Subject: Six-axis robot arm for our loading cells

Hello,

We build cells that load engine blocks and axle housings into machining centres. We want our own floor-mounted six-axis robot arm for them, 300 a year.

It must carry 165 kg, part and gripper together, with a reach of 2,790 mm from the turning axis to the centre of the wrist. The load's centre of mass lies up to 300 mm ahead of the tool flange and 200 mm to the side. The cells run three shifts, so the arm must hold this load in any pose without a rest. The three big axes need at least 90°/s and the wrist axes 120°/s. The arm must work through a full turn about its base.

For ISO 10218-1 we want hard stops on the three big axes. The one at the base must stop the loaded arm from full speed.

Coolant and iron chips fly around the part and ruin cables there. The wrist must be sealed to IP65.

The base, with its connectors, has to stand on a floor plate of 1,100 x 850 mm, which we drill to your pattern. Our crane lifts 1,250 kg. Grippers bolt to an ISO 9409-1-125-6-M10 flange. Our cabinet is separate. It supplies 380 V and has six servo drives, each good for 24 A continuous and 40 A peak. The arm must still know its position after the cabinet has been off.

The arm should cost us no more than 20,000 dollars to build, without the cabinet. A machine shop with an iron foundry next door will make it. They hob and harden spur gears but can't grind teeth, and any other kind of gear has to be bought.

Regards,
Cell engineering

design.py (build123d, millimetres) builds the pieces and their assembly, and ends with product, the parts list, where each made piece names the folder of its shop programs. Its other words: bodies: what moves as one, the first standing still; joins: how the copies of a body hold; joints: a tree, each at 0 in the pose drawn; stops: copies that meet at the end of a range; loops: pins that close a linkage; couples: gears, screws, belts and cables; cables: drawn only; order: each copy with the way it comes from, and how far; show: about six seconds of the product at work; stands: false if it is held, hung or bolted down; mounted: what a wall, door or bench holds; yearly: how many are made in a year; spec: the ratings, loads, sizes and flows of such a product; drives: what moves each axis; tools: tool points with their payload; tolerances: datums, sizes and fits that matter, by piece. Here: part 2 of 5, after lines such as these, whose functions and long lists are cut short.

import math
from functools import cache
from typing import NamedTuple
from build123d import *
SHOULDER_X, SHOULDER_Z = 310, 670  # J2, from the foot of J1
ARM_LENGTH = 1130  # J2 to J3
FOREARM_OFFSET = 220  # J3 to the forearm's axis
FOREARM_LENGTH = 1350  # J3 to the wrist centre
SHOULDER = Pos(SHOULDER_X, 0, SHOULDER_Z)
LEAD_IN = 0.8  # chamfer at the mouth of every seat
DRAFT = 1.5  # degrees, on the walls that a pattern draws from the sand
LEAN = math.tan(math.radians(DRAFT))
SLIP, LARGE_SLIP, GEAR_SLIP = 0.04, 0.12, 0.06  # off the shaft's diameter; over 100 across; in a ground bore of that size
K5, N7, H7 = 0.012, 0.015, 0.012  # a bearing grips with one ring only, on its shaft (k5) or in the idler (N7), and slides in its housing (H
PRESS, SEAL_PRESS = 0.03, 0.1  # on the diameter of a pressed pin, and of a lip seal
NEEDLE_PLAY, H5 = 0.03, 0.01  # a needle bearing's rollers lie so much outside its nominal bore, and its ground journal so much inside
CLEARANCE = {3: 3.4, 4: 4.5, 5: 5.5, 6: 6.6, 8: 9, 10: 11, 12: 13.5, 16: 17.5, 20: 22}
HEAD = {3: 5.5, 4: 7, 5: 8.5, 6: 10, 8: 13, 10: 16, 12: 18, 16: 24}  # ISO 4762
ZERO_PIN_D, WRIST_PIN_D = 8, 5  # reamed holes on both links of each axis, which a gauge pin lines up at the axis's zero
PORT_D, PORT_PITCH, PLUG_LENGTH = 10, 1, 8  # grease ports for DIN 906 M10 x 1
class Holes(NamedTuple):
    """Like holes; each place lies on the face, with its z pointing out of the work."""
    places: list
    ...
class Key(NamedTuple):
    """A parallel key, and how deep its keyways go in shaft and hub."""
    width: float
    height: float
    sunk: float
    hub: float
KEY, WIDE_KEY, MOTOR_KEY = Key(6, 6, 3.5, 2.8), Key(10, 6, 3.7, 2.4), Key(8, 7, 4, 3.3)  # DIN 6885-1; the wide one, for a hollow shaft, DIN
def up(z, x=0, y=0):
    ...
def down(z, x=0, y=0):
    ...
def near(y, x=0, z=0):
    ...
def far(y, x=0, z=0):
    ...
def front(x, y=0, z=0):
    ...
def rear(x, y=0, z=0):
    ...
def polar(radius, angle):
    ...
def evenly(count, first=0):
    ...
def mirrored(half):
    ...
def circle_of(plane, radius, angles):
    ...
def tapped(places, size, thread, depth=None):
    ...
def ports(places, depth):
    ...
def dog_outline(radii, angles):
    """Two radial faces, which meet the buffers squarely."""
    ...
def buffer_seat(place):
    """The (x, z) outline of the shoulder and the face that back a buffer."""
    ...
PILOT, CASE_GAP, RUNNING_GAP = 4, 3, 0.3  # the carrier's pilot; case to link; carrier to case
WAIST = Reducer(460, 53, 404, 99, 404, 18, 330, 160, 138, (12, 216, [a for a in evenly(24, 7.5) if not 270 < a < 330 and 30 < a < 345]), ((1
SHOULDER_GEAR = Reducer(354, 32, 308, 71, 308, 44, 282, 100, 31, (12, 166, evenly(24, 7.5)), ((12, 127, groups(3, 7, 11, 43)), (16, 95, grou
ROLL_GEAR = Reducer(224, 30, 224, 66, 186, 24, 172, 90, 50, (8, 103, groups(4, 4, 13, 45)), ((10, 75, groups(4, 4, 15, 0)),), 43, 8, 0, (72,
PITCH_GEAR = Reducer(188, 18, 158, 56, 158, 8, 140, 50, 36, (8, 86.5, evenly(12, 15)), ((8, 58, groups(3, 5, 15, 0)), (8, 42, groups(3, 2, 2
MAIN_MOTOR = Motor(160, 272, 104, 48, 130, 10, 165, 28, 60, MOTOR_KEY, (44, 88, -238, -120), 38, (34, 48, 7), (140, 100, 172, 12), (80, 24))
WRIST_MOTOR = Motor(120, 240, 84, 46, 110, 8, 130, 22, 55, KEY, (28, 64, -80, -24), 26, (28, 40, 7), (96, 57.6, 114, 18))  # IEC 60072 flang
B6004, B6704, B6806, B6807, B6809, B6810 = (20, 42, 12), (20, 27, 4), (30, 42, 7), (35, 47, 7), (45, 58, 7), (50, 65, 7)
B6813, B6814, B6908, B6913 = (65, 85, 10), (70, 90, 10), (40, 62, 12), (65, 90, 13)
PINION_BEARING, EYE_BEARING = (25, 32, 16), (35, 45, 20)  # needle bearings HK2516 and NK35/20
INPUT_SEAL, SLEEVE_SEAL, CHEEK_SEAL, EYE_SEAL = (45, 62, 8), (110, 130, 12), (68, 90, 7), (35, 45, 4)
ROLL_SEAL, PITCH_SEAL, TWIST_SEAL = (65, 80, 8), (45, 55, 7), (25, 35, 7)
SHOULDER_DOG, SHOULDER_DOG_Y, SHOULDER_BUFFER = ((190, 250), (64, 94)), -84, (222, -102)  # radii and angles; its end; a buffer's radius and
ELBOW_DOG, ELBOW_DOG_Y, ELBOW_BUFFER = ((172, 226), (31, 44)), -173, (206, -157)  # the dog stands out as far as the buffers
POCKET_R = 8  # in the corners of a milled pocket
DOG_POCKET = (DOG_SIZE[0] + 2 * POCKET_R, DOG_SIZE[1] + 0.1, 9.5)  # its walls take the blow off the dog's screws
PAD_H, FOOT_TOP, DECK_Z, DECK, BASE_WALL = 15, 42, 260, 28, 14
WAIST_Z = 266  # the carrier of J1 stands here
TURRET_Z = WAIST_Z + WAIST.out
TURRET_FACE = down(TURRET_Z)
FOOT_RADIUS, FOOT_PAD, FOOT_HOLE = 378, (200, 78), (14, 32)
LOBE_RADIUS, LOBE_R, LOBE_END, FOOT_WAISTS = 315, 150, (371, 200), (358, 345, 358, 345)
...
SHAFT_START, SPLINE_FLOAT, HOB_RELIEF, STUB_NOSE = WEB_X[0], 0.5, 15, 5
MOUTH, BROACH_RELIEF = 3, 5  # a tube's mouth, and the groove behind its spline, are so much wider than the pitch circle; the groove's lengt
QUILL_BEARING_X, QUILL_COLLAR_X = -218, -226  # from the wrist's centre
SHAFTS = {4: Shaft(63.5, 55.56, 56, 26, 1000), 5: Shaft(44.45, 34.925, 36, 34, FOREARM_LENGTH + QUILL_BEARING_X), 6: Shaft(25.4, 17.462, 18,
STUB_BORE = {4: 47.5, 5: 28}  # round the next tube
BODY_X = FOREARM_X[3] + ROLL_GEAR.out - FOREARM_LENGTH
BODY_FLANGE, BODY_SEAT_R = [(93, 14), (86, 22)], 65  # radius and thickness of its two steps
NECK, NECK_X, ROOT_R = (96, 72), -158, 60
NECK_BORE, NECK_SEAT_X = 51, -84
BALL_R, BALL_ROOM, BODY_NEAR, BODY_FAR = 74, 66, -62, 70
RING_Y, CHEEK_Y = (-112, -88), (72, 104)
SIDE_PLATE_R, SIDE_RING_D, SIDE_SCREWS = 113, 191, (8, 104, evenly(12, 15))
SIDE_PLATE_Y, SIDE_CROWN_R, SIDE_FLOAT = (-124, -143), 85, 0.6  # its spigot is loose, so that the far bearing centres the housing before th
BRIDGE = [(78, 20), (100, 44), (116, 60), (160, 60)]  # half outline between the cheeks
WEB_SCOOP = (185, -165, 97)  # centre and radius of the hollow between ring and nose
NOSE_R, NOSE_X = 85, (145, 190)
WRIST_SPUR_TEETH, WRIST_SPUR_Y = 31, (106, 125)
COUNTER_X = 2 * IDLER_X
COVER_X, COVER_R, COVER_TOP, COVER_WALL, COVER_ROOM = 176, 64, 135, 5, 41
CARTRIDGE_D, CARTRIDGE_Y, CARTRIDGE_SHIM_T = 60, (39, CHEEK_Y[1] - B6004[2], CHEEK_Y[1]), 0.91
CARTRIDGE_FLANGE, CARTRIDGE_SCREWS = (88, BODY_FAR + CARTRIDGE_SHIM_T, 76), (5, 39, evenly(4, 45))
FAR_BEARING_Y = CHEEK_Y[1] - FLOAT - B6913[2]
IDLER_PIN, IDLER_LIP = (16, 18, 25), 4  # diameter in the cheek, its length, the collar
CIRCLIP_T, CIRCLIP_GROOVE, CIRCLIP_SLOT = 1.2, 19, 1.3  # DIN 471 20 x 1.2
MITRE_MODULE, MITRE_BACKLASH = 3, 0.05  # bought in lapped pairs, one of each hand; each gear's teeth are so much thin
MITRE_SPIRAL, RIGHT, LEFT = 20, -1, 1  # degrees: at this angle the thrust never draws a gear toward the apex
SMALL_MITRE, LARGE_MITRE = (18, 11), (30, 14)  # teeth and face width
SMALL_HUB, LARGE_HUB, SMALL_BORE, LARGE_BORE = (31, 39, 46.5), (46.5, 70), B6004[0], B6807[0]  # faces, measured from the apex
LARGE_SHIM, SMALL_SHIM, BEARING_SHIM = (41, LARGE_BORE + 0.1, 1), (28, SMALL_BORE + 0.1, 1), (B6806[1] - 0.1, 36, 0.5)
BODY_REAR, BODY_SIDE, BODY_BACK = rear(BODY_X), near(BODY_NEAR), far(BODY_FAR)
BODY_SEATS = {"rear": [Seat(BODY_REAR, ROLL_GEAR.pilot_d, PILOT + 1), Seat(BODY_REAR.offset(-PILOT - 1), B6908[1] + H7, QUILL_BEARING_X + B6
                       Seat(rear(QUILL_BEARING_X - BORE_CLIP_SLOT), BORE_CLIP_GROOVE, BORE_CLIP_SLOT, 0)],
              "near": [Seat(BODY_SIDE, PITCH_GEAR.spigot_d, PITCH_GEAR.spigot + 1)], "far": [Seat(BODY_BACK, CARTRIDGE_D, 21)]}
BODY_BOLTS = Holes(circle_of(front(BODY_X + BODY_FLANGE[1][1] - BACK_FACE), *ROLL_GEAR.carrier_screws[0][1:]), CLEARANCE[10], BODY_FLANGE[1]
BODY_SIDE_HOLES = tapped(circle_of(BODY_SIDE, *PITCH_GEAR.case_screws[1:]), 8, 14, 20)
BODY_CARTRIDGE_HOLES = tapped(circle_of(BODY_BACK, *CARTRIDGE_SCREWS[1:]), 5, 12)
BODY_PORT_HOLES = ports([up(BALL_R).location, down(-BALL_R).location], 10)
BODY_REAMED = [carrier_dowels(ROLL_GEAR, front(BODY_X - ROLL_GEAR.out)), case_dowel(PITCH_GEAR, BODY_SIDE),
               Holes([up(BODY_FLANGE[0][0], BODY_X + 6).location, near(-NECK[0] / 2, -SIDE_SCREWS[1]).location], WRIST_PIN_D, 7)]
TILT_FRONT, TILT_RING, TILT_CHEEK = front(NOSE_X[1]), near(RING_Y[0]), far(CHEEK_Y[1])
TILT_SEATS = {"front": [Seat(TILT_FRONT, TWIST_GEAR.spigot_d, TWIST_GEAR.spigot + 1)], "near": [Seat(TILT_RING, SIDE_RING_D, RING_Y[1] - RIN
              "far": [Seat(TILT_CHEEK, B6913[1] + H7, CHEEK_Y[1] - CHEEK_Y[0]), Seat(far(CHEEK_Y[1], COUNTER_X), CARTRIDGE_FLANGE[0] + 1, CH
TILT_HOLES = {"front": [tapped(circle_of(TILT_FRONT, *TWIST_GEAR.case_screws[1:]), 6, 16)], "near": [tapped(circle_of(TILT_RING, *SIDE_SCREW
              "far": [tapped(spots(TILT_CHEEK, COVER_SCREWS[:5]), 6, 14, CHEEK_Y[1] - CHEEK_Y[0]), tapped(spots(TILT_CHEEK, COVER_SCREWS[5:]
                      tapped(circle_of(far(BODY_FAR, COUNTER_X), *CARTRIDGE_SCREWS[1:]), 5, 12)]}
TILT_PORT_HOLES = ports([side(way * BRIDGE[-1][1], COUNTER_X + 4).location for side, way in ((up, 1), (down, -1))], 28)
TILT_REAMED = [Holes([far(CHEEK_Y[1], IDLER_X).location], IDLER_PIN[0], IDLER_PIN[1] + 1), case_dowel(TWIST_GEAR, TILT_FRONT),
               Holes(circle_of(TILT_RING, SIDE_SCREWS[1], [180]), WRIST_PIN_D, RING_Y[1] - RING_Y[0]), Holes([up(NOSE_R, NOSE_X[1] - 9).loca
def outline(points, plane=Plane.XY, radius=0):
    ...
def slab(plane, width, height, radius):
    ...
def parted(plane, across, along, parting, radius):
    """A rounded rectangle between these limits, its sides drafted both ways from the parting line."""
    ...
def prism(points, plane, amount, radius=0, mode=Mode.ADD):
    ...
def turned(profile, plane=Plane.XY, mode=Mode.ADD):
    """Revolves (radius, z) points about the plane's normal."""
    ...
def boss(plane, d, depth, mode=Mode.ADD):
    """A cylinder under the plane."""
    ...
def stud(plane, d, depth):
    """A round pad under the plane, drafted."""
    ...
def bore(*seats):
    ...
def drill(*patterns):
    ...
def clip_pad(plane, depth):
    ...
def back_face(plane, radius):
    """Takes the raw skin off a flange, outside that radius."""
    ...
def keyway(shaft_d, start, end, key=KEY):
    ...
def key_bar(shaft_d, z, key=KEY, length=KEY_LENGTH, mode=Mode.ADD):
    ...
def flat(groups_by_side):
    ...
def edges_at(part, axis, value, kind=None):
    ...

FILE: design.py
# ---------------------------------------------------------------- castings
def base_skirt(wall=0):
    """With a wall, the room inside it."""
    low, top = PAD_H + 1 - 20 * bool(wall), DECK_Z - DECK * bool(wall)
    with BuildPart() as skirt:
        loft([outline(mirrored([(x - math.copysign(wall, x), y - wall * (1 if y > 200 else 0.4)) for x, y in half]), up(z), radius - wall)
              for half, z, radius in ((SKIRT_LOW, low, 70), (SKIRT_HIGH, top, 60))], ruled=True)
        fillet(edges_at(skirt, Axis.Z, top), 14)
    return skirt.part


def connector_box(wall=0):
    """With a wall, the room inside it."""
    top = DECK_Z - DECK * bool(wall)
    with BuildPart() as box:
        sections = [(BOX_LOW, PAD_H, -200), (BOX_HIGH, BOX_TOP, -200)]
        loft([outline(mirrored([(nose, y - wall), (x + wall * 1.25, y - wall)]), up(z - 20 * bool(wall)), 14 - wall / 2) for (x, y), z, nose in sections], ruled=True)
        prism([(BOX_FRONT - wall - 4, 400), (BOX_FRONT - wall, top - 2), (0, top - 2), (0, 400)], near(300), 600, 24, Mode.SUBTRACT)
    return box.part


@cache
def base_casting():
    with BuildPart() as base:
        with BuildSketch(up(PAD_H)) as foot:  # four lobes, with a shallow bay between each two
            with BuildLine():
                for angle, waist in zip(evenly(4), FOOT_WAISTS):
                    turn = lambda x, y, by=angle: Vector(x, y).rotate(Axis.Z, by)
                    ThreePointArc(turn(*LOBE_END), turn(*polar(LOBE_RADIUS + LOBE_R, 45)), turn(*reversed(LOBE_END)))
                    ThreePointArc(turn(LOBE_END[0], -LOBE_END[1]), turn(waist, 0), turn(*LOBE_END))
            make_face()
            fillet(foot.vertices(), 60)
        extrude(amount=FOOT_TOP - PAD_H)
        draft(base.faces().filter_by(Plane.XY, reverse=True), up(PAD_H), DRAFT)
        fillet(edges_at(base, Axis.Z, FOOT_TOP), 6)
        with BuildSketch(up(PAD_H)):
            with PolarLocations(FOOT_RADIUS, 4, 45):
                SlotOverall(*FOOT_PAD, rotation=90)
        extrude(amount=-PAD_H, taper=DRAFT)
        add(base_skirt())
        fillet(base.faces().filter_by(Plane.XY).filter_by_position(Axis.Z, FOOT_TOP - 1, FOOT_TOP + 1)[0].inner_wires()[0].edges(), 9)
        for foot_root in circle_of(up(FOOT_TOP - 1), FOOT_ROOT[0], evenly(4, 45)):
            turned([(0, 0), (FOOT_ROOT[1], 0), (0, FOOT_ROOT[2])], Plane(foot_root))
        add(connector_box())
        for side in (1, -1):
            start, end = (Vector(x, side * y, 0) for x, y in RIB)
            plane = Plane(start, end - start, (end - start).cross(Vector(0, 0, 1)))
            run = (end - start).length
            with BuildPart():
                prism([(0, PAD_H), (run, PAD_H), (run - 10, RIB_TOP), (1, FOOT_TOP + 6)], plane.offset(-RIB_T), 2 * RIB_T)
                section = [(way * (RIB_T / 2 + ((PAD_H + RIB_TOP) / 2 - z) * LEAN), z) for way in (1, -1) for z in (0, DECK_Z)[::way]]
                prism(section, Plane(start, -plane.z_dir, plane.x_dir), run, mode=Mode.INTERSECT)
        stud(BASE_PAD.plane, BASE_PAD.d, DECK)
        stud(up(BOX_TOP + EYE_BOSS_H, EYE_BOSS_AT), EYE_BOSS_D, 2 * EYE_BOSS_H)
        extrude(slab(STOP_AT, *STOP_PAD), -DECK / 2, taper=-DRAFT)
        stud(up(WAIST_Z, *MARK_AT), MARK_BOSS_D, DECK)
        add(base_skirt(BASE_WALL) + connector_box(BASE_WALL), mode=Mode.SUBTRACT)
        extrude(slab(PANEL, *PANEL_WINDOW, 12), -30, mode=Mode.SUBTRACT)
        clip_pad(BASE_CLIP, DECK_Z - DECK - BASE_CLIP.origin.Z + 2)
    return base.part


def make_base():
    with BuildPart() as base:
        add(base_casting())
        bore(*BASE_SEATS)
        drill(BASE_FLOOR_HOLES, BASE_CARRIER_HOLES, *BASE_JIG_HOLES, *BASE_REAMED)
    return base.part


@cache
def turret_casting():
    with BuildPart() as plate:
        with BuildSketch(up(PLATE_LOW)) as plan:
            Circle(PLATE_R)
            add(outline([(0, 0), *PLATE_NOSE]))
            fillet(plan.vertices(), 16)
        extrude(amount=PLATE_TOP - PLATE_LOW)
        draft(plate.faces().filter_by(Plane.XY, reverse=True), up(PLATE_LOW), DRAFT)
        fillet(edges_at(plate, Axis.Z, PLATE_TOP), 4)
    with BuildPart() as lug:  # the balancer's fork rises from the plate on a ramp
        with BuildSketch(near(LUG_Y[2])):
            add(outline([(PLATE_NOSE[0][0], PLATE_TOP - 4), (PLATE_NOSE[0][0], PLATE_LOW), (LOW_PIN[0] - 33, PLATE_LOW), (LOW_PIN[0] + 38, LOW_PIN[1] - 22), (LOW_PIN[0] - 14, LOW_PIN[1] + 41.5)]))
            with Locations(LOW_PIN):
                Circle(LUG_R)
        extrude(amount=LUG_Y[2] - LUG_Y[0])
        prism([(0, 0), *PLATE_NOSE[:2], (500, LUG_Y[0]), (500, 0)], up(0), 600, mode=Mode.INTERSECT)
    with BuildPart() as ring:
        with BuildSketch(near(RING_FAR)) as side:
            with BuildLine():
                crown = CenterArc((SHOULDER_X, SHOULDER_Z), RING_R, -RING_TAPER, 180 + 2 * RING_TAPER)
                feet = [crown @ end + (crown % end) * (PLATE_LOW + 1 - (crown @ end).Y) / (crown % end).Y for end in (0, 1)]
                Polyline(crown @ 0, *feet, crown @ 1)
            make_face()
            fillet(side.vertices().group_by(Axis.Y)[0], 30)
        extrude(amount=RING_FAR - RING_NEAR - 3)
        fillet(edges_at(ring, Axis.Y, RING_FAR), 16)
        fillet(edges_at(ring, Axis.Y, RING_NEAR + 3), 5)
    with BuildPart() as beam:
        prism(BEAM, up(PLATE_LOW), BEAM_TOP - PLATE_LOW, 26)
        fillet(edges_at(beam, Axis.Z, BEAM_TOP), 12)
    with BuildPart() as arch:  # carries the shoulder over the harness
        with BuildSketch(near(ARCH_WEB - ARCH_T / 2)) as side:  # the web is set back on the far side
            add(outline(ARCH))
            fillet(side.vertices().sort_by_distance((*ARCH[1], 0))[0], 70)
            add(outline(ARCH_WINDOW, radius=22), mode=Mode.SUBTRACT)
        extrude(amount=ARCH_WEB)
        with BuildSketch(near(ARCH_T / 2 + 6)) as rim:
            add(outline(ARCH))
            fillet(rim.vertices().sort_by_distance((*ARCH[1], 0))[0], 70)
            add(outline([(ARCH[0][0] + ARCH_RIB, 400), (ARCH[1][0] + ARCH_RIB, ARCH[1][1] - 18), (ARCH[2][0] + 90, ARCH[2][1] + 7), (ARCH[2][0] + 90, 400)], radius=46), mode=Mode.SUBTRACT)
        extrude(amount=ARCH_T + 12)
    with BuildPart() as turret:
        turned([(0, PLATE_LOW), (DOME_R + 6, PLATE_LOW), (DOME_R + 6, PLATE_TOP), (DOME_R, PLATE_TOP + 6), (DOME_R - 1, DOME_TOP - 5), (DOME_R - 6, DOME_TOP), (0, DOME_TOP)])
        add([plate.part, lug.part, ring.part, beam.part, arch.part])
        stud(TURRET_FACE, WAIST.flange_d + 6, 10)
        extrude(slab(TURRET_MOTOR, MOTOR_BOSS, MOTOR_BOSS, 22), PLATE_LOW - WAIST_MOTOR_Z, taper=-DRAFT)
        boss(TURRET_RING, SHOULDER_GEAR.flange_d + 6, 10)
        extrude(slab(TURRET_BACK, MOTOR_BOSS, MOTOR_BOSS, 22), -10)
        extrude(slab(DOG_PAD, DOG_POCKET[0] + 16, DOG_POCKET[1] + 24, 6), -10, taper=-DRAFT)
        prism(LEDGE, near(RING_NEAR + 10), RING_NEAR + 10 - LEDGE_Y, 3)
        prism(REAR_LEDGE, near(0), -LEDGE_Y, 3)
        boss(near(LUG_Y[2], *LOW_PIN), 2 * LUG_R, LUG_Y[3] - LUG_Y[2] + LUG_BACK)
        boss(TURRET_LUG, LOW_CAP_D + 2, 10)
        angle, width, height = RING_BOSS
        crest = Plane(SHOULDER * Rot(0, 90 - angle, 0) * Pos(0, RING_NEAR + 4 + width / 2, RING_R + height))
        extrude(slab(crest, width, width, 6), -height - 8)
        with Locations(crest):
            Box(RING_NOTCH[0], width, RING_NOTCH[1], align=(Align.CENTER, Align.CENTER, Align.MAX), mode=Mode.SUBTRACT)
        prism(FORK_SLOT, near(LUG_Y[2]), LUG_Y[2] - LUG_Y[1], mode=Mode.SUBTRACT)
        clip_pad(TURRET_CLIP, 40)
        extrude(slab(Plane(HOSE_PAD.location * Pos(0, -12)), *HOSE_PAD_SIZE), 2 - HOSE_PAD.origin.Y)
        # grease chambers of both reducers, the pinion's well and the harness's way
        turned([(0, TURRET_Z), (CHAMBER_R + 20, TURRET_Z), (CHAMBER_R + 20, TURRET_Z + WAIST.spigot + 4), (CHAMBER_R, PLATE_TOP + 4), (CHAMBER_R, CHAMBER_TOP), (SLEEVE_D / 2 + 4, CHAMBER_TOP),
                (SLEEVE_D / 2 + 4, ARCH_WINDOW[0][1] + 8), (0, ARCH_WINDOW[0][1] + 8)], mode=Mode.SUBTRACT)
        boss(TURRET_MOTOR, WELL_D, WAIST_MOTOR_Z - TURRET_Z, Mode.SUBTRACT)
        boss(up(WELL_ROOM[2], *WAIST_MOTOR_AT), WELL_ROOM[0], WELL_ROOM[2] - WELL_ROOM[1], Mode.SUBTRACT)
        turned([(0, 0), (150, 0), (150, -78), (142, -86), (27, -86), (27, -130), (0, -130)], TURRET_RING, Mode.SUBTRACT)
        with BuildSketch(near(RING_FAR)):  # pockets that keep the walls even
            add(outline(RING_POCKET, radius=12))
            with Locations((SHOULDER_X, SHOULDER_Z)):
                Circle(RING_R - 14, mode=Mode.SUBTRACT)
        extrude(amount=88, mode=Mode.SUBTRACT)
        prism(BEAM_POCKET, up(PLATE_LOW), BEAM_TOP - PLATE_LOW - 24, 14, Mode.SUBTRACT)
    return turret.part


def make_turret():
    with BuildPart() as turret:
        add(turret_casting())
        bore(*flat(TURRET_SEATS))
        extrude(slab(DOG_PAD, *DOG_POCKET[:2], POCKET_R), -DOG_POCKET[2], mode=Mode.SUBTRACT)
        drill(TURRET_BOLTS, TURRET_CLAMPS, *flat(TURRET_HOLES), TURRET_PORT_HOLES, TURRET_BUFFER_HOLES, *TURRET_REAMED)
    return turret.part


def arm_loft(rows, wall=0):
    with BuildPart() as body:
        loft([parted(up(z), (back + wall, ahead - wall), (outer + wall, inner - wall), ARM_PARTING, ARM_CORNER - wall) for z, back, ahead, outer, inner in rows])
    return body.part

@cache
def lower_arm_casting():
    with BuildPart() as head:
        levels = (HEAD_Y[0], ARM_PARTING, HEAD_Y[1] - 40)
        turned([(0, levels[0]), *[(HEAD_R + 1 - abs(y - ARM_PARTING) * LEAN, y) for y in levels], (0, levels[-1])], far(0, 0, ARM_LENGTH))
        split(bisect_by=near(HEAD_Y[1], 0, ARM_LENGTH).rotated((-HEAD_SLOPE, 0, 0)), keep=Keep.BOTTOM)
        fillet(head.faces().sort_by(Axis.Y)[0].edges(), 18)
    with BuildPart() as room:
        add(arm_loft([(0, *ARM_ROWS[0][1:]), *ARM_ROWS[1:-1]], ARM_WALL))
        boss(near(RECESS_Y - 100, 0, ARM_LENGTH), RECESS_D + 2 * ARM_WALL, 100 + HEAD_WALL, Mode.SUBTRACT)
        boss(near(RECESS_STEP[1] - 40, 0, ARM_LENGTH), RECESS_STEP[0] + 2 * ARM_WALL, 40 + ARM_WALL, Mode.SUBTRACT)
        boss(ARM_HEAD.offset(-HEAD_WALL), 2 * (HEAD_R - HEAD_WALL), HEAD_Y[0] - RECESS_Y - 2 * HEAD_WALL - 2)
        with BuildSketch(near(HEAD_Y[0], 0, ARM_LENGTH)):
            radius, width, half = HEAD_POST
            for middle in evenly(3, 90):
                SlotArc(Edge.make_circle(radius, start_angle=middle - half, end_angle=middle + half), width)
        extrude(amount=HEAD_Y[0] - RECESS_Y, mode=Mode.SUBTRACT)
        prism(REAR_WEB, near(WEB_Y), WEB_T, 12, Mode.SUBTRACT)
        prism(REAR_LIP, near(WEB_Y), 200, mode=Mode.SUBTRACT)
    with BuildPart() as heel:
        prism(HUB_HEEL, near(HEEL_Y[0]), HEEL_Y[0] - HEEL_Y[1] + HEEL_FADE[0], 4)
        with BuildPart(mode=Mode.SUBTRACT) as mouth:
            turned([(0, 0), (SKIRT_ARC[2] - HEEL_FADE[1], 0), (SKIRT_ARC[2] + HEEL_FADE[1], HEEL_FADE[0]), (0, HEEL_FADE[0])], near(HEEL_Y[1], *SKIRT_ARC[:2]))
            fillet(edges_at(mouth, Axis.Y, HEEL_Y[1]), HEEL_BLEND)
    with BuildPart() as arm:
        add([arm_loft(ARM_ROWS), head.part])
        for place, gusset in zip(ARM_BUFFERS, ARM_BRACKETS):
            prism([*buffer_seat(place), *gusset], near(BRACKET_Y[0]), BRACKET_Y[0] - BRACKET_Y[1], 3)
        stud(ARM_ZERO, ZERO_BOSS_D, 36)
        add(room.part, mode=Mode.SUBTRACT)
        boss(near(-400, *SKIRT_ARC[:2]), 2 * SKIRT_ARC[2], 400, Mode.SUBTRACT)
        fillet(arm.faces().filter_by(GeomType.CYLINDER).sort_by(Axis.Z)[0].edges(), RIM_R)
        prism(HUB_WEB, near(WEB_Y), WEB_T, 12)
        add(heel.part)
        turned([(0, 0), (HUB_R, 0), (HUB_R + 1.3, HUB_Y[0] - HUB_Y[1] - 4), (HUB_R - 3, HUB_Y[0] - HUB_Y[1]), (0, HUB_Y[0] - HUB_Y[1])], near(HUB_Y[0]))
        for d, floor in ((RECESS_D, RECESS_Y), RECESS_STEP):
            turned([(0, 0), (d / 2, 0), (d / 2 + 100 * LEAN, 100), (0, 100)], near(floor, 0, ARM_LENGTH), Mode.SUBTRACT)
        for x, z, y in ARM_BOSSES:  # pads for a dress pack
            turned([(0, 0), (ARM_BOSS_D / 2 - 3, 0), (ARM_BOSS_D / 2, -3), (ARM_BOSS_D / 2 + 1, -24), (0, -24)], near(y, x, z))
            fillet(arm.edges(Select.NEW), BOSS_BLEND)
        x, z, y, length, width = ARM_STRIP
        extrude(slab(near(y, x, z), length, width, 14), -18, taper=-DRAFT)
        fillet(arm.edges(Select.NEW), RIM_R)
        stud(ARM_PIN, TOP_CAP_D + 2, LUG_Y[1] - TOP_PIN_Y)
        boss(near(LUG_Y[2], *TOP_PIN), 72, 65)  # inner bearing of the balancer's pin
        extrude(outline(dog_outline(*SHOULDER_DOG), near(SHOULDER_DOG_Y), 3), SHOULDER_DOG_Y - HUB_Y[0] + 12, dir=(0, -1, 0), taper=-DRAFT)
        stud(ARM_EARTH, ZERO_BOSS_D, 20)
        clip_pad(ARM_CLIP, 8)
        stud(Plane(ARM_CLIP_HOLE.places[0]), ZERO_BOSS_D, 10)
        for window in CABLE_WINDOWS:
            extrude(slab(window, *WINDOW_COVER), -26, taper=-DRAFT)
            extrude(slab(window, *CABLE_WINDOW), -40, mode=Mode.SUBTRACT)
    return arm.part


def make_lower_arm():
    with BuildPart() as arm:
        add(lower_arm_casting())
        bore(*flat(ARM_SEATS))
        drill(*ARM_HUB_HOLES, *ARM_HEAD_HOLES, *ARM_TAPS, WINDOW_TAPS, ARM_CLIP_HOLE, *ARM_REAMED, ARM_PORT_HOLE)
    return arm.part


@cache
def elbow_housing_casting():
    (back, face), (left, right), (low, high) = GEARBOX_X, GEARBOX_Y, GEARBOX_Z
    middle = ((left + right) / 2, (low + high) / 2)
    with BuildPart() as gearbox:
        extrude(slab(front(back + 3, *middle), right - left, high - low, 26), 96)
        fillet(edges_at(gearbox, Axis.X, back + 3), 3)
        loft([slab(front(back + 99, *middle), right - left, high - low, 26), *[slab(front(back + x), 268, 268, radius) for x, radius in GEARBOX_NECK]], ruled=True)
        turned([(0, 0), (FOREARM_FLANGE_R, 0), (FOREARM_FLANGE_R, -40), (0, -40)], ELBOW_FRONT)
        for at in MOTOR_AT.values():
            extrude(slab(rear(back, *at), WRIST_PAD, WRIST_PAD, PAD_CORNER), -8)
        for top, thickness in ((30, 9), (-20, 34)):  # gusset to the cup, and its root under the motor
            prism([(back + 10, top), (-10, -46), (-10, -90), (back + 10, -90)], near(left + thickness), thickness)
        prism([(back + 6, 35), (back + 99, 35), (back + 99, -20), (back + 6, -20)], near(left + 2), 4, 3)  # step under the upper wall
        extrude(slab(near(left - 4, 140, -8), 60, 44, 6), -8, taper=-DRAFT)
        extrude(outline(dog_outline(*ELBOW_DOG), near(ELBOW_DOG_Y, 0, -FOREARM_OFFSET), 3), APRON_Y[0] + 2 - ELBOW_DOG_Y, dir=(0, 1, 0), taper=-DRAFT)
        turned([(0, 0), (19, 0), (21, -2), (23, -36), (0, -36)], LIFTING_BOSS)
        boss(ELBOW_RING.offset(40), 326, 44, Mode.SUBTRACT)  # room for the reducer's flange
    with BuildPart() as apron:
        chin = [(x - APRON_T * k, z + APRON_T * j) for (x, z), (k, j) in zip(APRON, ((1, 0), (1, 0.5), (0.6, 0.8), (0.3, 1), (0, 1)))]
        prism([*APRON, *reversed(chin)], near(APRON_Y[1]), APRON_Y[1] - APRON_Y[0], 6)
        prism([*APRON, (0, -FOREARM_OFFSET), (back + 20, -60)], near(APRON_Y[0] + APRON_T), APRON_T, 6)
        prism([(250, 140), (232, 124), (40, -20), (0, -20), (0, 140)], up(-200), -220, mode=Mode.SUBTRACT)  # the chin opens toward the motor
        fillet(edges_at(apron, Axis.Y, APRON_Y[0]), RIM_R)
        for rib, height in (([(196, 20), (212, 20), (212, -292), (196, -304)], 11), ([(172, -100), (184, -100), (184, -314), (172, -324)], 9)):
            extrude(outline(rib, near(APRON_Y[0] - height), 3), height + 2, dir=(0, 1, 0), taper=-DRAFT)
    with BuildPart() as elbow:
        depth = CUP_FAR - ELBOW_FACE_Y
        turned([(0, 0), (158, 0), (160, -3), (CUP_R - 5, -3), (CUP_R, -8), (CUP_R, -depth + 5), (CUP_R - 5, -depth), (150, -depth), (122, ELBOW_FACE_Y - ELBOW_MOTOR_Y + 3), (0, ELBOW_FACE_Y - ELBOW_MOTOR_Y + 3)], ELBOW_RING)
        add([gearbox.part, apron.part])
        angle, width, height = CUP_PAD
        extrude(slab(Plane(Pos(0, ELBOW_FACE_Y + 10 + width / 2, -FOREARM_OFFSET) * Rot(0, 90 - angle, 0) * Pos(0, 0, CUP_R + height)), width, width, 6), -height - 6)
        extrude(slab(ELBOW_BACK, MAIN_MOTOR.side + 4, MAIN_MOTOR.side + 4, 18), -12)
        clip_pad(ELBOW_CLIP, 30)
        turned([(0, 0), (118, 0), (118, -66), (70, -66), (62, -78), (27, -78), (27, -140), (0, -140)], ELBOW_RING, Mode.SUBTRACT)  # grease chamber
        with BuildSketch(far(CUP_FAR - 38, 0, -FOREARM_OFFSET)):  # a pocket that keeps the chin's root thin
            SlotArc(Edge.make_circle(164, start_angle=40, end_angle=64), 22)
        extrude(amount=46, dir=(0, 1, 0), mode=Mode.SUBTRACT)
        with BuildPart(mode=Mode.SUBTRACT):  # room for the three spur pairs
            extrude(slab(front(back + MOTOR_WALL, *middle), right - left - 2 * GEARBOX_WALL, high - low - 2 * GEARBOX_WALL, 36), GEARBOX_WALL + 80 - MOTOR_WALL)
            loft([slab(front(back + GEARBOX_WALL + 80, *middle), right - left - 2 * GEARBOX_WALL, high - low - 2 * GEARBOX_WALL, 36), slab(front(back + 124), 230, 230, 104)], ruled=True)
            turned([(0, 0), (ELBOW_SPIGOT_D / 2 - 3, 0), (ELBOW_SPIGOT_D / 2 - 3, -23), (104, -23), (104, -34), (0, -34)], ELBOW_FRONT)
            boss(front(STACK_X + B6806[2]), 62, 20, Mode.SUBTRACT)
    return elbow.part


def make_elbow_housing():
    with BuildPart() as elbow:
        add(elbow_housing_casting())
        bore(*flat(ELBOW_SEATS))
        drill(*flat(ELBOW_HOLES), ELBOW_CLAMPS, *ELBOW_TAPS, ELBOW_PORT_HOLES, *ELBOW_REAMED)
    return elbow.part


@cache
def forearm_casting():
    spigot, face, flange, bell = FOREARM_X
    inside, rim = TUBE_R - TUBE_WALL, ROLL_GEAR.flange_d / 2
    nose, hole, pilot = MOUNTS[4].back_x, WEB_BORE / 2, (ELBOW_SPIGOT_D - LARGE_SLIP) / 2
    with BuildPart() as forearm:
        with BuildSketch(Plane.XY) as half:
            with BuildLine():
                Polyline((nose, hole), (nose, FOREARM_NOSE_R), (spigot, FOREARM_NOSE_R + 2), (spigot, pilot), (face, pilot), (face, FOREARM_FLANGE_R), (flange, FOREARM_FLANGE_R), (flange + BACK_CONE, CONE_R), (CONE_X[0], CONE_R),
                         (CONE_X[1], TUBE_R), (BELL_X[0], TUBE_R), (BELL_X[1], rim), (bell, rim), (bell, rim - 32), (WEB_X[2], rim - 32), (WEB_X[2], hole), (WEB_X[1], hole), (WEB_X[1], inside + 10), (BELL_X[0], inside), (CONE_X[1], inside),
                         (CONE_X[0], inside + 8), (WEB_X[0], inside + 4), (WEB_X[0], hole), close=True)
            make_face()
            for corner, radius in (((spigot, FOREARM_NOSE_R + 2), 4), ((flange + BACK_CONE, CONE_R), 5), ((flange, FOREARM_FLANGE_R), 3), ((CONE_X[0], CONE_R), 20), ((CONE_X[1], TUBE_R), 60), ((BELL_X[0], TUBE_R), 25), ((BELL_X[1], rim), 20)):
                fillet(half.vertices().sort_by_distance((*corner, 0))[0], radius)
        revolve(axis=Axis.X)
        for x in FOREARM_BOSSES:
            turned([(0, 0), (FOREARM_BOSS_D / 2 - 4, 0), (FOREARM_BOSS_D / 2, -4), (FOREARM_BOSS_D / 2 + 3, -18), (0, -18)], up(FOREARM_BOSS_Z, x))
    return forearm.part


def make_forearm():
    with BuildPart() as forearm:
        add(forearm_casting())
        chamfer(edges_at(forearm, Axis.X, FOREARM_X[0]).sort_by(SortBy.LENGTH)[-1], LEAD_IN)
        bore(*flat(FOREARM_SEATS))
        back_face(front(FOREARM_X[2] - BACK_FACE), FOREARM_SEAT_R)
        drill(FOREARM_BOLTS, FOREARM_BELL_HOLES, FOREARM_TAPS, FOREARM_PORT_HOLES, *FOREARM_REAMED)
    return forearm.part


@cache
def wrist_body_casting():
    (rim, first), (step, thick) = BODY_FLANGE
    with BuildPart() as body:
        turned([(0, 0), (rim, 0), (rim, first - 3), (rim - 3, first - 1), (step, first), (step, thick - 1), (ROOT_R - 4, thick + 4), (0, thick + 4)], front(BODY_X))
        root, neck = [parted(front(x), (-w / 2, w / 2), (-h / 2, h / 2), 0, radius) for x, w, h, radius in ((BODY_X + thick, 2 * ROOT_R, 2 * ROOT_R, ROOT_R - 4), (NECK_X, *NECK, 28))]
        loft([root, neck], ruled=True)
        extrude(neck, -NECK_X - 40, dir=(1, 0, 0))
        side = PITCH_GEAR.flange_d / 2
        turned([(0, 0), (side, 0), (side, -17), (BALL_R + 3, -20), (BALL_R, -23), (BALL_R, BODY_NEAR - 46), (54, BODY_NEAR - BODY_FAR), (0, BODY_NEAR - BODY_FAR)], BODY_SIDE)
        # room for the two mitre pairs
        turned([(0, 0), (BALL_ROOM, 0), (BALL_ROOM, BODY_NEAR - 34), (54, BODY_NEAR - 50), (0, BODY_NEAR - 50)], BODY_SIDE, Mode.SUBTRACT)
        boss(rear(-LARGE_HUB[1] - 1), 58, 20, Mode.SUBTRACT)
        turned([(0, BODY_X), (NECK_BORE / 2, BODY_X), (NECK_BORE / 2, NECK_SEAT_X - 2), (NECK_BORE / 2 - 5, NECK_SEAT_X + 3), (0, NECK_SEAT_X + 3)], front(0), Mode.SUBTRACT)  # its cone leads the bearing in
    return body.part


def make_wrist_body():
    with BuildPart() as body:
        add(wrist_body_casting())
        bore(*flat(BODY_SEATS))
        back_face(front(BODY_X + BODY_FLANGE[1][1] - BACK_FACE), BODY_SEAT_R)
        drill(BODY_BOLTS, BODY_SIDE_HOLES, BODY_CARTRIDGE_HOLES, BODY_PORT_HOLES, *BODY_REAMED)
    return body.part


def cheek_outline(plane):
    with BuildSketch(plane) as shape:
        Rectangle(COVER_X + COVER_R, 2 * COVER_R, align=(Align.MIN, Align.CENTER))
        fillet(shape.vertices().group_by(Axis.X)[0], COVER_R - 4)
        fillet(shape.vertices().group_by(Axis.X)[-1], 28)
    return shape.sketch.moved(Location(-plane.x_dir * COVER_R))


@cache
def tilt_housing_casting():
    with BuildPart() as web:  # from the side ring to the nose
        prism(mirrored([(60, 90), (108, 64), (NOSE_X[0] + 10, BRIDGE[-1][1])]), near(RING_Y[1]), 20)
        prism(mirrored(BRIDGE), near(CHEEK_Y[0] + 4), CHEEK_Y[0] + 4 - RING_Y[1], 16)
        turned([(0, -100), *[(WEB_SCOOP[2] + abs(z) * LEAN, z) for z in (-100, 0, 100)], (0, 100)], up(0, *WEB_SCOOP[:2]), Mode.SUBTRACT)
    with BuildPart() as tilt:
        turned([(0, 0), (SIDE_PLATE_R, 0), (SIDE_PLATE_R, RING_Y[0] - RING_Y[1] + 3), (SIDE_PLATE_R - 3, RING_Y[0] - RING_Y[1]), (0, RING_Y[0] - RING_Y[1])], TILT_RING)
        add(web.part)
        turned([(0, 0), (NOSE_R - 2, 0), (NOSE_R, -2), (NOSE_R, NOSE_X[0] - NOSE_X[1] + 10), (NOSE_R - 10, NOSE_X[0] - NOSE_X[1]), (56, NOSE_X[0] - NOSE_X[1] - 8), (0, NOSE_X[0] - NOSE_X[1] - 8)], TILT_FRONT)
        extrude(cheek_outline(TILT_CHEEK), CHEEK_Y[0] - CHEEK_Y[1])
        boss(far(CHEEK_Y[0] + 2, COUNTER_X), CARTRIDGE_FLANGE[0] + 14, 18)  # under the cartridge's flange
        boss(near(RING_Y[1]), PITCH_GEAR.flange_d + 6, 48, Mode.SUBTRACT)
        # room for the third mitre pair
        boss(far(CARTRIDGE_Y[0] - 2, COUNTER_X), 68, 70, Mode.SUBTRACT)
        boss(TILT_FRONT, 72, NOSE_X[1] - COUNTER_X, Mode.SUBTRACT)
    return tilt.part


def make_tilt_housing():
    with BuildPart() as tilt:
        add(tilt_housing_casting())
        bore(*flat(TILT_SEATS))
        drill(*flat(TILT_HOLES), *TILT_REAMED, TILT_PORT_HOLES)
    return tilt.part


# ---------------------------------------------------------------- gears
def half_tooth(module, teeth, backlash, radius):
    """Half the angle that an involute tooth of 20 degrees takes up at that radius."""
    pitch = module * teeth / 2
    involute = lambda r: math.tan(a := math.acos(min(pitch * math.cos(math.radians(20)) / r, 1))) - a
    return math.degrees((math.pi * module / 4 - backlash / 2) / pitch + involute(pitch) - involute(radius))


def spur_teeth(module, teeth, plane, addendum=1, thin=SPUR_BACKLASH):
    pitch, backlash = module * teeth / 2, thin * module
    root, tip = pitch - 1.25 * module, pitch + addendum * module
    foot = max(root, pitch * math.cos(math.radians(20)))
    radii = [foot + (tip - foot) * k / 4 for k in range(5)]
    half = [half_tooth(module, teeth, backlash, r) for r in radii]
    with BuildLine() as tooth:
        for side in (-1, 1):
            Spline(*[polar(r, side * h) for r, h in zip(radii, half)])
            if foot > root:
                Line(polar(root, side * half[0]), polar(foot, side * half[0]))
        ThreePointArc(polar(tip, -half[-1]), (tip, 0), polar(tip, half[-1]))
        ThreePointArc(polar(root, half[0]), polar(root, 180 / teeth), polar(root, 360 / teeth - half[0]))
    return plane * Face(Wire([Rot(0, 0, angle) * edge for angle in evenly(teeth) for edge in tooth.edges()]))


class Spur(NamedTuple):
    """Outside and inside are (diameter, from z, to z) steps of the turned blank."""
    module: float
    teeth: int
    face: tuple
    outside: list
    inside: list
    key: Key = KEY
    spline: int = 0  # the axis whose tube its stub drives


def steps_profile(steps, chamfer_by=0.5, inside=False):
    """The (radius, z) corners of a row of diameters, from low z to high, with both ends chamfered."""
    points = [(d / 2, z) for d, *span in steps for z in span]
    (r0, z0), (r1, z1), way = points[0], points[-1], chamfer_by if inside else -chamfer_by
    return [(r0 + way, z0), (r0, z0 + chamfer_by), *points[1:-1], (r1, z1 - chamfer_by), (r1 + way, z1)]


def blank_profile(outside, inside):
    hollow = steps_profile(inside, inside=True) if inside else [(0, outside[0][1]), (0, outside[-1][2])]
    return [*steps_profile(outside), *reversed(hollow)]


def stub(axis, shoulder, way):
    """The steps of a spline stub that stands out that way from its shoulder: the hob's relief, the teeth, and a cone that finds the tube's mouth."""
    teeth, root = SHAFTS[axis].teeth, shoulder + way * HOB_RELIEF
    end = root + way * SHAFTS[axis].stub
    steps = [(teeth - 3, shoulder, root), (teeth + 2, root, end - way * STUB_NOSE), (teeth - 4, end - way, end)]
    return [(d, *sorted(span)) for d, *span in steps][::way]


def stub_span(axis, outside):
    """From where to where a row of steps has that axis's spline."""
    levels = [z for d, *span in outside if d in (SHAFTS[axis].teeth - 4, SHAFTS[axis].teeth + 2) for z in span]
    return min(levels), max(levels)


def spline_gaps(axis, outside):
    """Cuts the spline in a stub that was turned to its tips."""
    (start, end), teeth = stub_span(axis, outside), SHAFTS[axis].teeth
    with BuildPart() as gaps:
        boss(up(end), teeth + 3, end - start)
        extrude(spur_teeth(1, teeth, up(start), 1.2, SPLINE_BACKLASH), end - start, dir=(0, 0, 1), mode=Mode.SUBTRACT)
    return gaps.part


def spline_outline(axis):
    """The broach: straight flanks that touch a full-thickness involute halfway up the working depth."""
    _, hole, teeth, *_ = SHAFTS[axis]
    middle = (hole + teeth + 2) / 4
    low, high = (Vector(polar(r, half_tooth(1, teeth, 0, r))) for r in (middle - 0.01, middle + 0.01))
    foot, tip = (low + (high - low) * (r - middle) / 0.02 for r in (hole / 2 - 0.1, teeth / 2 + 1.25))
    gap = [Vector(foot.X, -foot.Y), Vector(tip.X, -tip.Y), tip, foot]
    return [tuple(corner.rotate(Axis.Z, angle))[:2] for angle in evenly(teeth) for corner in gap]


def spur(module, teeth, face, before, after, inside, key=KEY):
    return Spur(module, teeth, face, [*before, (module * (teeth + 2), *face), *after], inside, key)


def wheel_of(axis, hollow=()):
    """Its stem carries two bearings, each against a shoulder, and runs on through a seal to a spline stub; hollow is what the next wheel runs in."""
    (_, teeth, _, x), (back, back_x, ahead, ahead_x, seal), land = STAGES[axis], MOUNTS[axis], SEAL_FLOOR[axis] + 0.5
    journal, collar, front_end = (back[0] + K5, back_x, back_x + back[2]), back[0] + 4, ahead_x + ahead[2]
    before, after = ([journal, (collar, journal[2], x)], []) if back_x < x else ([], [(collar, x + WHEEL_W, back_x), journal])
    after += [(ahead[0] + 4, max(journal[2], x + WHEEL_W), ahead_x), (ahead[0] + K5, ahead_x, front_end), (seal[0], front_end, land), (seal[0] - 1, land + 2, SHAFT_START), *stub(axis, SHAFT_START, 1)]
    inside = [*hollow, (STUB_BORE[axis], hollow[-1][2], after[-1][2])] if hollow else []
    before, after, inside = ([(d, start - x, end - x) for d, start, end in steps] for steps in (before, after, inside))
    return spur(SPUR_MODULE, teeth, (0, WHEEL_W), before, after, inside, None)._replace(spline=axis)

def pinion_of(axis):
    """From the motor shaft's shoulder to the plane of its wheel."""
    teeth, _, _, x = STAGES[axis]
    start = x - 1 - GEARBOX_X[0] - PINION_FOOT
    return spur(SPUR_MODULE, teeth, (start, start + WHEEL_W + 2), [(PINION_HUB_D, 0, start)], [], [(WRIST_MOTOR.shaft_d, 0, start + WHEEL_W + 2)])


def with_nose(pinion):
    """A ground nose runs in a needle bearing. The bore is blind, with a relief for the keyway, and the screw bears on the web behind it."""
    end, keyed = GEARBOX_X[1] - 1 - GEARBOX_X[0] - PINION_FOOT, WRIST_MOTOR.shaft - PINION_FOOT
    floor = keyed + BROACH_RELIEF
    return pinion._replace(outside=[*pinion.outside, (PINION_BEARING[0] - H5, pinion.face[1], end - 2.5), (PINION_BEARING[0] - 2, end - 0.8, end)],
                           inside=[(WRIST_MOTOR.shaft_d, 0, keyed), (WRIST_MOTOR.shaft_d + 2 * KEY.hub + 1, keyed, floor), (CLEARANCE[8], floor, floor + PINION_WEB), (HEAD[8] + 1, floor + PINION_WEB, end)])


PINION_WEB = 12
WAIST_PINION_LENGTH = WAIST_MOTOR_Z - PINION_FOOT - WAIST_MESH[0] + 2
WAIST_PINION_SINK = (36, 7)  # takes the end cap, so that the screw's head runs 4 clear of the carrier
SPUR_W = WRIST_SPUR_Y[1] - WRIST_SPUR_Y[0]
GEARS = {
    "waist pinion": spur(WAIST_MODULE, WAIST_TEETH[0], (WAIST_PINION_LENGTH - 30, WAIST_PINION_LENGTH), [(44, 0, WAIST_PINION_LENGTH - 30)], [],
                         [(MAIN_MOTOR.shaft_d, 0, WAIST_PINION_LENGTH - WAIST_PINION_SINK[1]), (WAIST_PINION_SINK[0], WAIST_PINION_LENGTH - WAIST_PINION_SINK[1], WAIST_PINION_LENGTH)], MAIN_MOTOR.key),
    "centre gear": spur(WAIST_MODULE, WAIST_TEETH[1], (0, WAIST_MESH[1] - WAIST_MESH[0]), [], [], [(HUB_SPIGOT, 0, WAIST_MESH[1] - WAIST_MESH[0])], None),
    "roll pinion": with_nose(pinion_of(4)), "pitch pinion": pinion_of(5), "twist pinion": pinion_of(6),
    "roll wheel": wheel_of(4, nest(5)),
    "pitch wheel": wheel_of(5, [(B6806[1] + H7, STAGES[5][3], STAGES[5][3] + B6806[2]), (TWIST_SEAL[1], STAGES[5][3] + B6806[2], SEAL_FLOOR[6])]),
    "twist wheel": wheel_of(6),
    "wrist spur gear": spur(SPUR_MODULE, WRIST_SPUR_TEETH, (0, SPUR_W), [(27, CHEEK_Y[1] - WRIST_SPUR_Y[0], 0)], [], [(B6004[0], CHEEK_Y[1] - WRIST_SPUR_Y[0], SPUR_W)]),
    "idler gear": spur(SPUR_MODULE, WRIST_SPUR_TEETH, (0, SPUR_W), [], [], [(37, 0, IDLER_LIP), (B6004[1] - N7, IDLER_LIP, SPUR_W)], None)}
CENTRE_GEAR_HOLES = Holes(circle_of(up(WAIST_MESH[1] - WAIST_MESH[0]), *HUB_SCREWS[1:]), CLEARANCE[8], WAIST_MESH[1] - WAIST_MESH[0])


def spur_gear(name, *holes):
    gear = GEARS[name]
    teeth = spur_teeth(gear.module, gear.teeth, up(gear.face[0]))
    with BuildPart() as wheel:
        extrude(teeth, gear.face[1] - gear.face[0], dir=(0, 0, 1))
        turned(blank_profile([(d - 6 * gear.module * (tuple(span) == gear.face), *span) for d, *span in gear.outside], []))
        if gear.inside:
            turned([(0, gear.inside[0][1]), *steps_profile(gear.inside, inside=True), (0, gear.inside[-1][2])], mode=Mode.SUBTRACT)
        if gear.key:
            keyway(*gear.inside[0], gear.key)
        if gear.spline:
            add(spline_gaps(gear.spline, gear.outside), mode=Mode.SUBTRACT)
        drill(*holes)
    return wheel.part


def make_waist_pinion():
    return spur_gear("waist pinion")


def make_centre_gear():
    return spur_gear("centre gear", CENTRE_GEAR_HOLES)


def make_roll_pinion():
    return spur_gear("roll pinion")


def make_pitch_pinion():
    return spur_gear("pitch pinion")


def make_twist_pinion():
    return spur_gear("twist pinion")


def make_roll_wheel():
    return spur_gear("roll wheel")


def make_pitch_wheel():
    return spur_gear("pitch wheel")


def make_twist_wheel():
    return spur_gear("twist wheel")


def make_wrist_spur_gear():
    return spur_gear("wrist spur gear")


def make_idler_gear():
    return spur_gear("idler gear")


def cone_point(distance, height):
    """(radius, z) of a mitre gear, by the distance from its apex along the pitch cone and the height above that cone."""
    return (distance + height) * math.sqrt(0.5), (height - distance) * math.sqrt(0.5)


def mitre_cone(teeth, face):
    """Cone distance at the heel and at the toe."""
    heel = MITRE_MODULE * teeth * math.sqrt(0.5)
    return heel, heel - face


def mitre_flank(teeth):
    """One side of the gap at the heel, as (half width, height) from root to tip; it shrinks toward the apex."""
    virtual = teeth * math.sqrt(2)
    pitch = MITRE_MODULE * virtual / 2
    radii = [pitch + MITRE_MODULE * h for h in (-1.25, -0.7, -0.35, 0, 0.4, 0.8, 1.2)]
    points = [polar(r, 180 / virtual - half_tooth(MITRE_MODULE, virtual, MITRE_BACKLASH, r)) for r in radii]
    return [(across, along - pitch) for along, across in points]


def mitre_rim(teeth, face):
    """The toothed rim of the blank: toe root, toe tip, heel tip, heel root."""
    heel, toe = mitre_cone(teeth, face)
    return [cone_point(toe, -1.5 * MITRE_MODULE * toe / heel), cone_point(toe, MITRE_MODULE * toe / heel), cone_point(heel, MITRE_MODULE), cone_point(heel, -1.5 * MITRE_MODULE)]


def small_mitre_profile():
    rim, (back, shoulder, end) = mitre_rim(*SMALL_MITRE), SMALL_HUB
    hole, seat = SMALL_BORE / 2, (B6806[0] + K5) / 2
    return [(hole + 0.5, rim[0][1]), *rim, (rim[3][0], -back), (17, -back), (17, -shoulder), (seat, -shoulder), (seat, 0.5 - end), (seat - 0.5, -end), (hole + 0.5, -end), (hole, 0.5 - end), (hole, rim[0][1] - 0.5)]


def large_mitre_profile():
    rim, (floor, end) = mitre_rim(*LARGE_MITRE), LARGE_HUB
    hole, seat = LARGE_BORE / 2, (B6806[1] + H7) / 2
    return [(seat + 0.5, rim[0][1]), *rim, (rim[3][0], -50), (27, -50), (27, 0.5 - end), (26.5, -end), (hole + 0.5, -end), (hole, 0.5 - end), (hole, -floor), (seat, -floor), (seat, rim[0][1] - 0.5)]


def mitre_gear(size, profile, shaft_d, key, hand):
    # Spiral bevel gear at 45 degrees, its apex at the origin
    (heel, toe), flank, sections = mitre_cone(*size), mitre_flank(size[0]), []
    middle = (heel + toe) / 2
    for distance in (toe - 1, middle, heel + 1):
        radius, z = cone_point(distance, 0)
        turn = hand * math.degrees(math.tan(math.radians(MITRE_SPIRAL)) * math.log(distance / middle) * math.sqrt(2))
        with BuildSketch(Plane(Rot(0, 0, turn) * Plane((radius, 0, z), (0, 1, 0), (1, 0, -1)).location)) as gap:
            with BuildLine():
                sides = [[(side * across * distance / heel, height * distance / heel) for across, height in flank] for side in (1, -1)]
                for points in sides:
                    Spline(*points)
                Line(sides[0][0], sides[1][0])
                Line(sides[0][-1], sides[1][-1])
            make_face()
        sections.append(gap.sketch)
    with BuildPart() as cutter:
        loft(sections)
    with BuildPart() as gear:
        turned(profile)
        with PolarLocations(0, size[0], 180 / size[0]):
            add(cutter.part, mode=Mode.SUBTRACT)
        keyway(shaft_d, -80, 0, key)
    return gear.part


def small_mitre_gear(hand):
    return mitre_gear(SMALL_MITRE, small_mitre_profile(), SMALL_BORE, KEY, hand)


def large_mitre_gear(hand):
    return mitre_gear(LARGE_MITRE, large_mitre_profile(), LARGE_BORE, WIDE_KEY, hand)


# ---------------------------------------------------------------- shafts, pins and other turned pieces
def shaft_length(axis):
    return SHAFTS[axis].end - SHAFT_START - 2 * SPLINE_FLOAT


def spline_depth(axis):
    """From a tube's mouth to the groove that its spline runs out in."""
    return HOB_RELIEF + SHAFTS[axis].stub - STUB_NOSE


def shaft_mouth(axis):
    """(radius, depth) of a tube's end, from the outside to the bore: two chamfers, a counterbore, and a cone that leads into the spline."""
    d, hole, teeth, *_ = SHAFTS[axis]
    wide = (teeth + MOUTH) / 2
    return [(d / 2, 0.5), (d / 2 - 0.5, 0), (wide + 0.5, 0), (wide, 0.5), (wide, HOB_RELIEF - (wide - hole / 2) / math.tan(math.radians(30))), (hole / 2, HOB_RELIEF)]


def drive_shaft(axis):
    (_, hole, teeth, *_), length, depth = SHAFTS[axis], shaft_length(axis), spline_depth(axis)
    end = [*shaft_mouth(axis), *[(d / 2, depth + z) for d, z in ((hole, 0), (teeth + MOUTH, 0), (teeth + MOUTH, BROACH_RELIEF), (hole, BROACH_RELIEF))]]
    with BuildPart() as shaft:
        turned([*end, *[(r, length - z) for r, z in reversed(end)]])
        for start in (0, length - depth - 1):
            prism(spline_outline(axis), up(start), depth + 1, mode=Mode.SUBTRACT)
    return shaft.part


def make_roll_tube():
    return drive_shaft(4)


def make_pitch_tube():
    return drive_shaft(5)


def make_twist_shaft():
    return drive_shaft(6)


def clip_groove(d, z, end):
    return [(CIRCLIP_GROOVE, z, z + CIRCLIP_SLOT), (d, z + CIRCLIP_SLOT, end)]


CROSS_Y, CROSS_KEYS = (23, WRIST_SPUR_Y[1] + 3), (35, CHEEK_Y[1] + 10.5)
IDLER_Y = WRIST_SPUR_Y[0] + IDLER_LIP
# The quills are the wrist's own input shafts, measured from its centre. The inner one ties the first two mitre gears and their bearings together
QUILL_STUBS = {axis: stub(axis, SHAFTS[axis].end - FOREARM_LENGTH, -1) for axis in (5, 6)}  # the pitch tube stops on the inner ring of its quill's bearing
QUILL_BORE, QUILL_KEYS = 22.225, {5: -59, 6: -34}
NECK_BEARING_X, INNER_BEARING_X = -LARGE_HUB[1] - LARGE_SHIM[2] - B6807[2], QUILL_BEARING_X - B6704[2]
MITRE_FRONT = -round(mitre_rim(*SMALL_MITRE)[0][1], 2)  # of a small mitre gear, from its apex
TURNED = {  # outside and inside steps
    "pitch quill": ([*QUILL_STUBS[5], (B6908[0] + K5, QUILL_BEARING_X, QUILL_BEARING_X + B6908[2]), (45, QUILL_BEARING_X + B6908[2], -200), (38, -200, NECK_BEARING_X),
                     (LARGE_BORE + K5, NECK_BEARING_X, NECK_BEARING_X + B6807[2]), (LARGE_BORE - SLIP, NECK_BEARING_X + B6807[2], -LARGE_HUB[0] - 1)],
                    [(STUB_BORE[5], QUILL_STUBS[5][0][1], INNER_BEARING_X), (B6704[1] + H7, INNER_BEARING_X, QUILL_BEARING_X), (24.5, QUILL_BEARING_X, QUILL_BEARING_X + 2), (QUILL_BORE, QUILL_BEARING_X + 2, -LARGE_HUB[0] - 1)]),
    "twist quill": ([*QUILL_STUBS[6], (24, QUILL_COLLAR_X, INNER_BEARING_X), (B6704[0] + K5, INNER_BEARING_X, QUILL_BEARING_X), (SMALL_BORE - SLIP, QUILL_BEARING_X, -MITRE_FRONT),
                     *clip_groove(SMALL_BORE - SLIP, -MITRE_FRONT, -17)], []),
    "cross shaft": ([(B6004[0] - SLIP, CROSS_Y[0], SMALL_HUB[2]), (25, SMALL_HUB[2], CARTRIDGE_Y[1]), (B6004[0] + K5, *CARTRIDGE_Y[1:]), (B6004[0] - SLIP, CHEEK_Y[1], WRIST_SPUR_Y[1]),
                     *clip_groove(B6004[0] - SLIP, WRIST_SPUR_Y[1], CROSS_Y[1])], []),
    "idler pin": ([(IDLER_PIN[0] + PRESS, CHEEK_Y[1] - IDLER_PIN[1], CHEEK_Y[1]), (IDLER_PIN[2], CHEEK_Y[1], IDLER_Y), (B6004[0] - H7, IDLER_Y, IDLER_Y + B6004[2]), *clip_groove(B6004[0] - H7, IDLER_Y + B6004[2], IDLER_Y + B6004[2] + 4)], []),
    "bearing cartridge": ([(CARTRIDGE_D - SLIP, CARTRIDGE_Y[0], CARTRIDGE_FLANGE[1]), CARTRIDGE_FLANGE, (CHEEK_SEAL[0], CARTRIDGE_FLANGE[2], FAR_BEARING_Y), (B6913[0] + K5, FAR_BEARING_Y, CARTRIDGE_Y[2])],
                          [(B6806[1] + H7, CARTRIDGE_Y[0], CARTRIDGE_Y[0] + B6806[2]), (38, CARTRIDGE_Y[0] + B6806[2], CARTRIDGE_Y[1] - 0.1), (B6004[1] + H7, CARTRIDGE_Y[1] - 0.1, CARTRIDGE_Y[2])]),
    "zero post": ([(MARK_SHANK[0] + PRESS, -MARK_SHANK[1], 0), (MARK_SIZE[0], 0, MARK_SIZE[1])], []),
    "cable sleeve": ([(SLEEVE_D - LARGE_SLIP, *SLEEVE_Z[:2]), (SLEEVE_COLLAR, *SLEEVE_Z[1:3]), (SLEEVE_D, *SLEEVE_Z[2:])], [(SLEEVE_BORE, SLEEVE_Z[0], SLEEVE_Z[3])])}


def pin_steps(face_y, cap_d):
    """A balancer pin, from its tip to its cap; z = 0 under the cap. The needles run on its journal, and its shoulder backs the outer thrust ring."""
    tip, journal, shoulder = face_y - LUG_Y[3] - 1, face_y - LUG_Y[2] - RING_SUNK, face_y - LUG_Y[1] + RING_SUNK
    return [(PIN_D - 2, tip, tip + 1), (PIN_D - SLIP, tip + 4, journal), (PIN_D - H5, journal, shoulder), (PIN_SHOULDER - SLIP, shoulder, 0), (cap_d, 0, CAP_T)], []


def grease_way(face_y):
    """From a port in a pin's cap along its axis, and out between the two bearings"""
    middle = face_y - BALANCER_Y
    return Holes([Pos(0, 0, CAP_T)], PORT_D - PORT_PITCH, CAP_T - middle + 3), Holes([front(PIN_D / 2, 0, middle).location], 3, PIN_D / 2)


PIN_FACES, PIN_PORT = {"lower pin": TURRET_LUG.origin.Y, "upper pin": TOP_PIN_Y}, ports([Pos(0, 0, CAP_T)], 12)
TURNED |= {name: pin_steps(face_y, cap_d) for (name, face_y), cap_d in zip(PIN_FACES.items(), (LOW_CAP_D, TOP_CAP_D))}
RING_T = LUG_Y[2] + RING_SUNK - BALANCER_Y - EYE_W / 2 - END_PLAY
TURNED["thrust ring"] = [(PIN_SHOULDER - SLIP, 0, RING_SPIGOT), (RING_FLANGE_D, RING_SPIGOT, RING_T)], [(PIN_D + 0.2, 0, RING_T)]
END_CAP_T = 6  # a cap bridges a gear's bore under the screw's full preload
TURNED |= {name: ([(d, 0, END_CAP_T)], []) for name, d in (("end cap", 28), ("waist end cap", 34), ("large end cap", 41))}
END_CAP_HOLES = {name: Holes([Pos(0, 0, END_CAP_T)], CLEARANCE[size], END_CAP_T) for name, size in (("end cap", 8), ("waist end cap", 10), ("large end cap", 8))}
CAP_HOLES = Holes(circle_of(up(CAP_T), *CAP_SCREWS[1:]), CLEARANCE[5], CAP_T)
CARTRIDGE_HOLES = Holes(circle_of(up(CARTRIDGE_FLANGE[2]), *CARTRIDGE_SCREWS[1:]), CLEARANCE[5], CARTRIDGE_FLANGE[2] - CARTRIDGE_FLANGE[1])
MARK_HOLE = Holes([Pos(0, 0, MARK_SIZE[1])], ZERO_PIN_D, 16)


def end_tap(z):
    """In a shaft's lower end, for the screw that clamps a mitre gear to its shoulder."""
    return tapped([down(z).location], 8, 21)


def stepped(name, *holes):
    with BuildPart() as piece:
        turned(blank_profile(*TURNED[name]))
        drill(*holes)
    return piece.part


def quill(name, axis, d, key):
    with BuildPart() as shaft:
        add(stepped(name))
        add(spline_gaps(axis, TURNED[name][0][:3]), mode=Mode.SUBTRACT)
        key_bar(d, QUILL_KEYS[axis], key, mode=Mode.SUBTRACT)
    return shaft.part


def make_pitch_quill():
    return quill("pitch quill", 5, LARGE_BORE, WIDE_KEY)


def make_twist_quill():
    return quill("twist quill", 6, SMALL_BORE, KEY)


def make_cross_shaft():
    with BuildPart() as shaft:
        add(stepped("cross shaft", end_tap(CROSS_Y[0])))
        for z in CROSS_KEYS:
            key_bar(B6004[0], z, mode=Mode.SUBTRACT)
    return shaft.part


def make_idler_pin():
    return stepped("idler pin")


def make_bearing_cartridge():
    return stepped("bearing cartridge", CARTRIDGE_HOLES)


def cartridge_shim_outline():
    with BuildSketch() as shape:
        Circle(CARTRIDGE_FLANGE[0] / 2)
        Circle(CARTRIDGE_D / 2 + 0.3, mode=Mode.SUBTRACT)
        with Locations(*[polar(CARTRIDGE_SCREWS[1], angle) for angle in CARTRIDGE_SCREWS[2]]):
            Circle(CLEARANCE[5] / 2, mode=Mode.SUBTRACT)
    return shape.sketch


def make_cartridge_shim():  # at its nominal thickness
    with BuildPart() as shim:
        extrude(cartridge_shim_outline(), CARTRIDGE_SHIM_T)
    return shim.part


def make_cable_sleeve():
    return stepped("cable sleeve")


def make_zero_post():
    return stepped("zero post", MARK_HOLE)


def make_thrust_ring():
    return stepped("thrust ring")


def make_lower_pin():
    return stepped("lower pin", CAP_HOLES, PIN_PORT, *grease_way(PIN_FACES["lower pin"]))


def make_upper_pin():
    return stepped("upper pin", CAP_HOLES, PIN_PORT, *grease_way(PIN_FACES["upper pin"]))


def make_end_cap():
    return stepped("end cap", END_CAP_HOLES["end cap"])


def make_waist_end_cap():
    return stepped("waist end cap", END_CAP_HOLES["waist end cap"])


def make_large_end_cap():
    return stepped("large end cap", END_CAP_HOLES["large end cap"])


def side_plate_profile():
    """z = 0 lies on the tilt housing's ring."""
    rim, crown = (RING_Y[0] - y for y in SIDE_PLATE_Y)
    carrier, spigot = RING_Y[0] - BODY_NEAR + PITCH_GEAR.out, (SIDE_RING_D - SIDE_FLOAT) / 2
    room, pilot = PITCH_GEAR.body_d / 2 + 2, PITCH_GEAR.pilot_d / 2
    return [(0, crown), (SIDE_CROWN_R - 9, crown), (SIDE_CROWN_R - 4, crown - 2), (SIDE_CROWN_R, crown - 7), (SIDE_CROWN_R + 2, rim + 2), (SIDE_CROWN_R + 4, rim), (SIDE_PLATE_R - 1, rim), (SIDE_PLATE_R, rim - 1), (SIDE_PLATE_R, 0), (spigot, 0),
            (spigot, -5 + LEAD_IN), (spigot - LEAD_IN, -5), (room, -5), (room, carrier), (pilot + LEAD_IN, carrier), (pilot, carrier + LEAD_IN), (pilot, carrier + PILOT + 1), (0, carrier + PILOT + 1)]
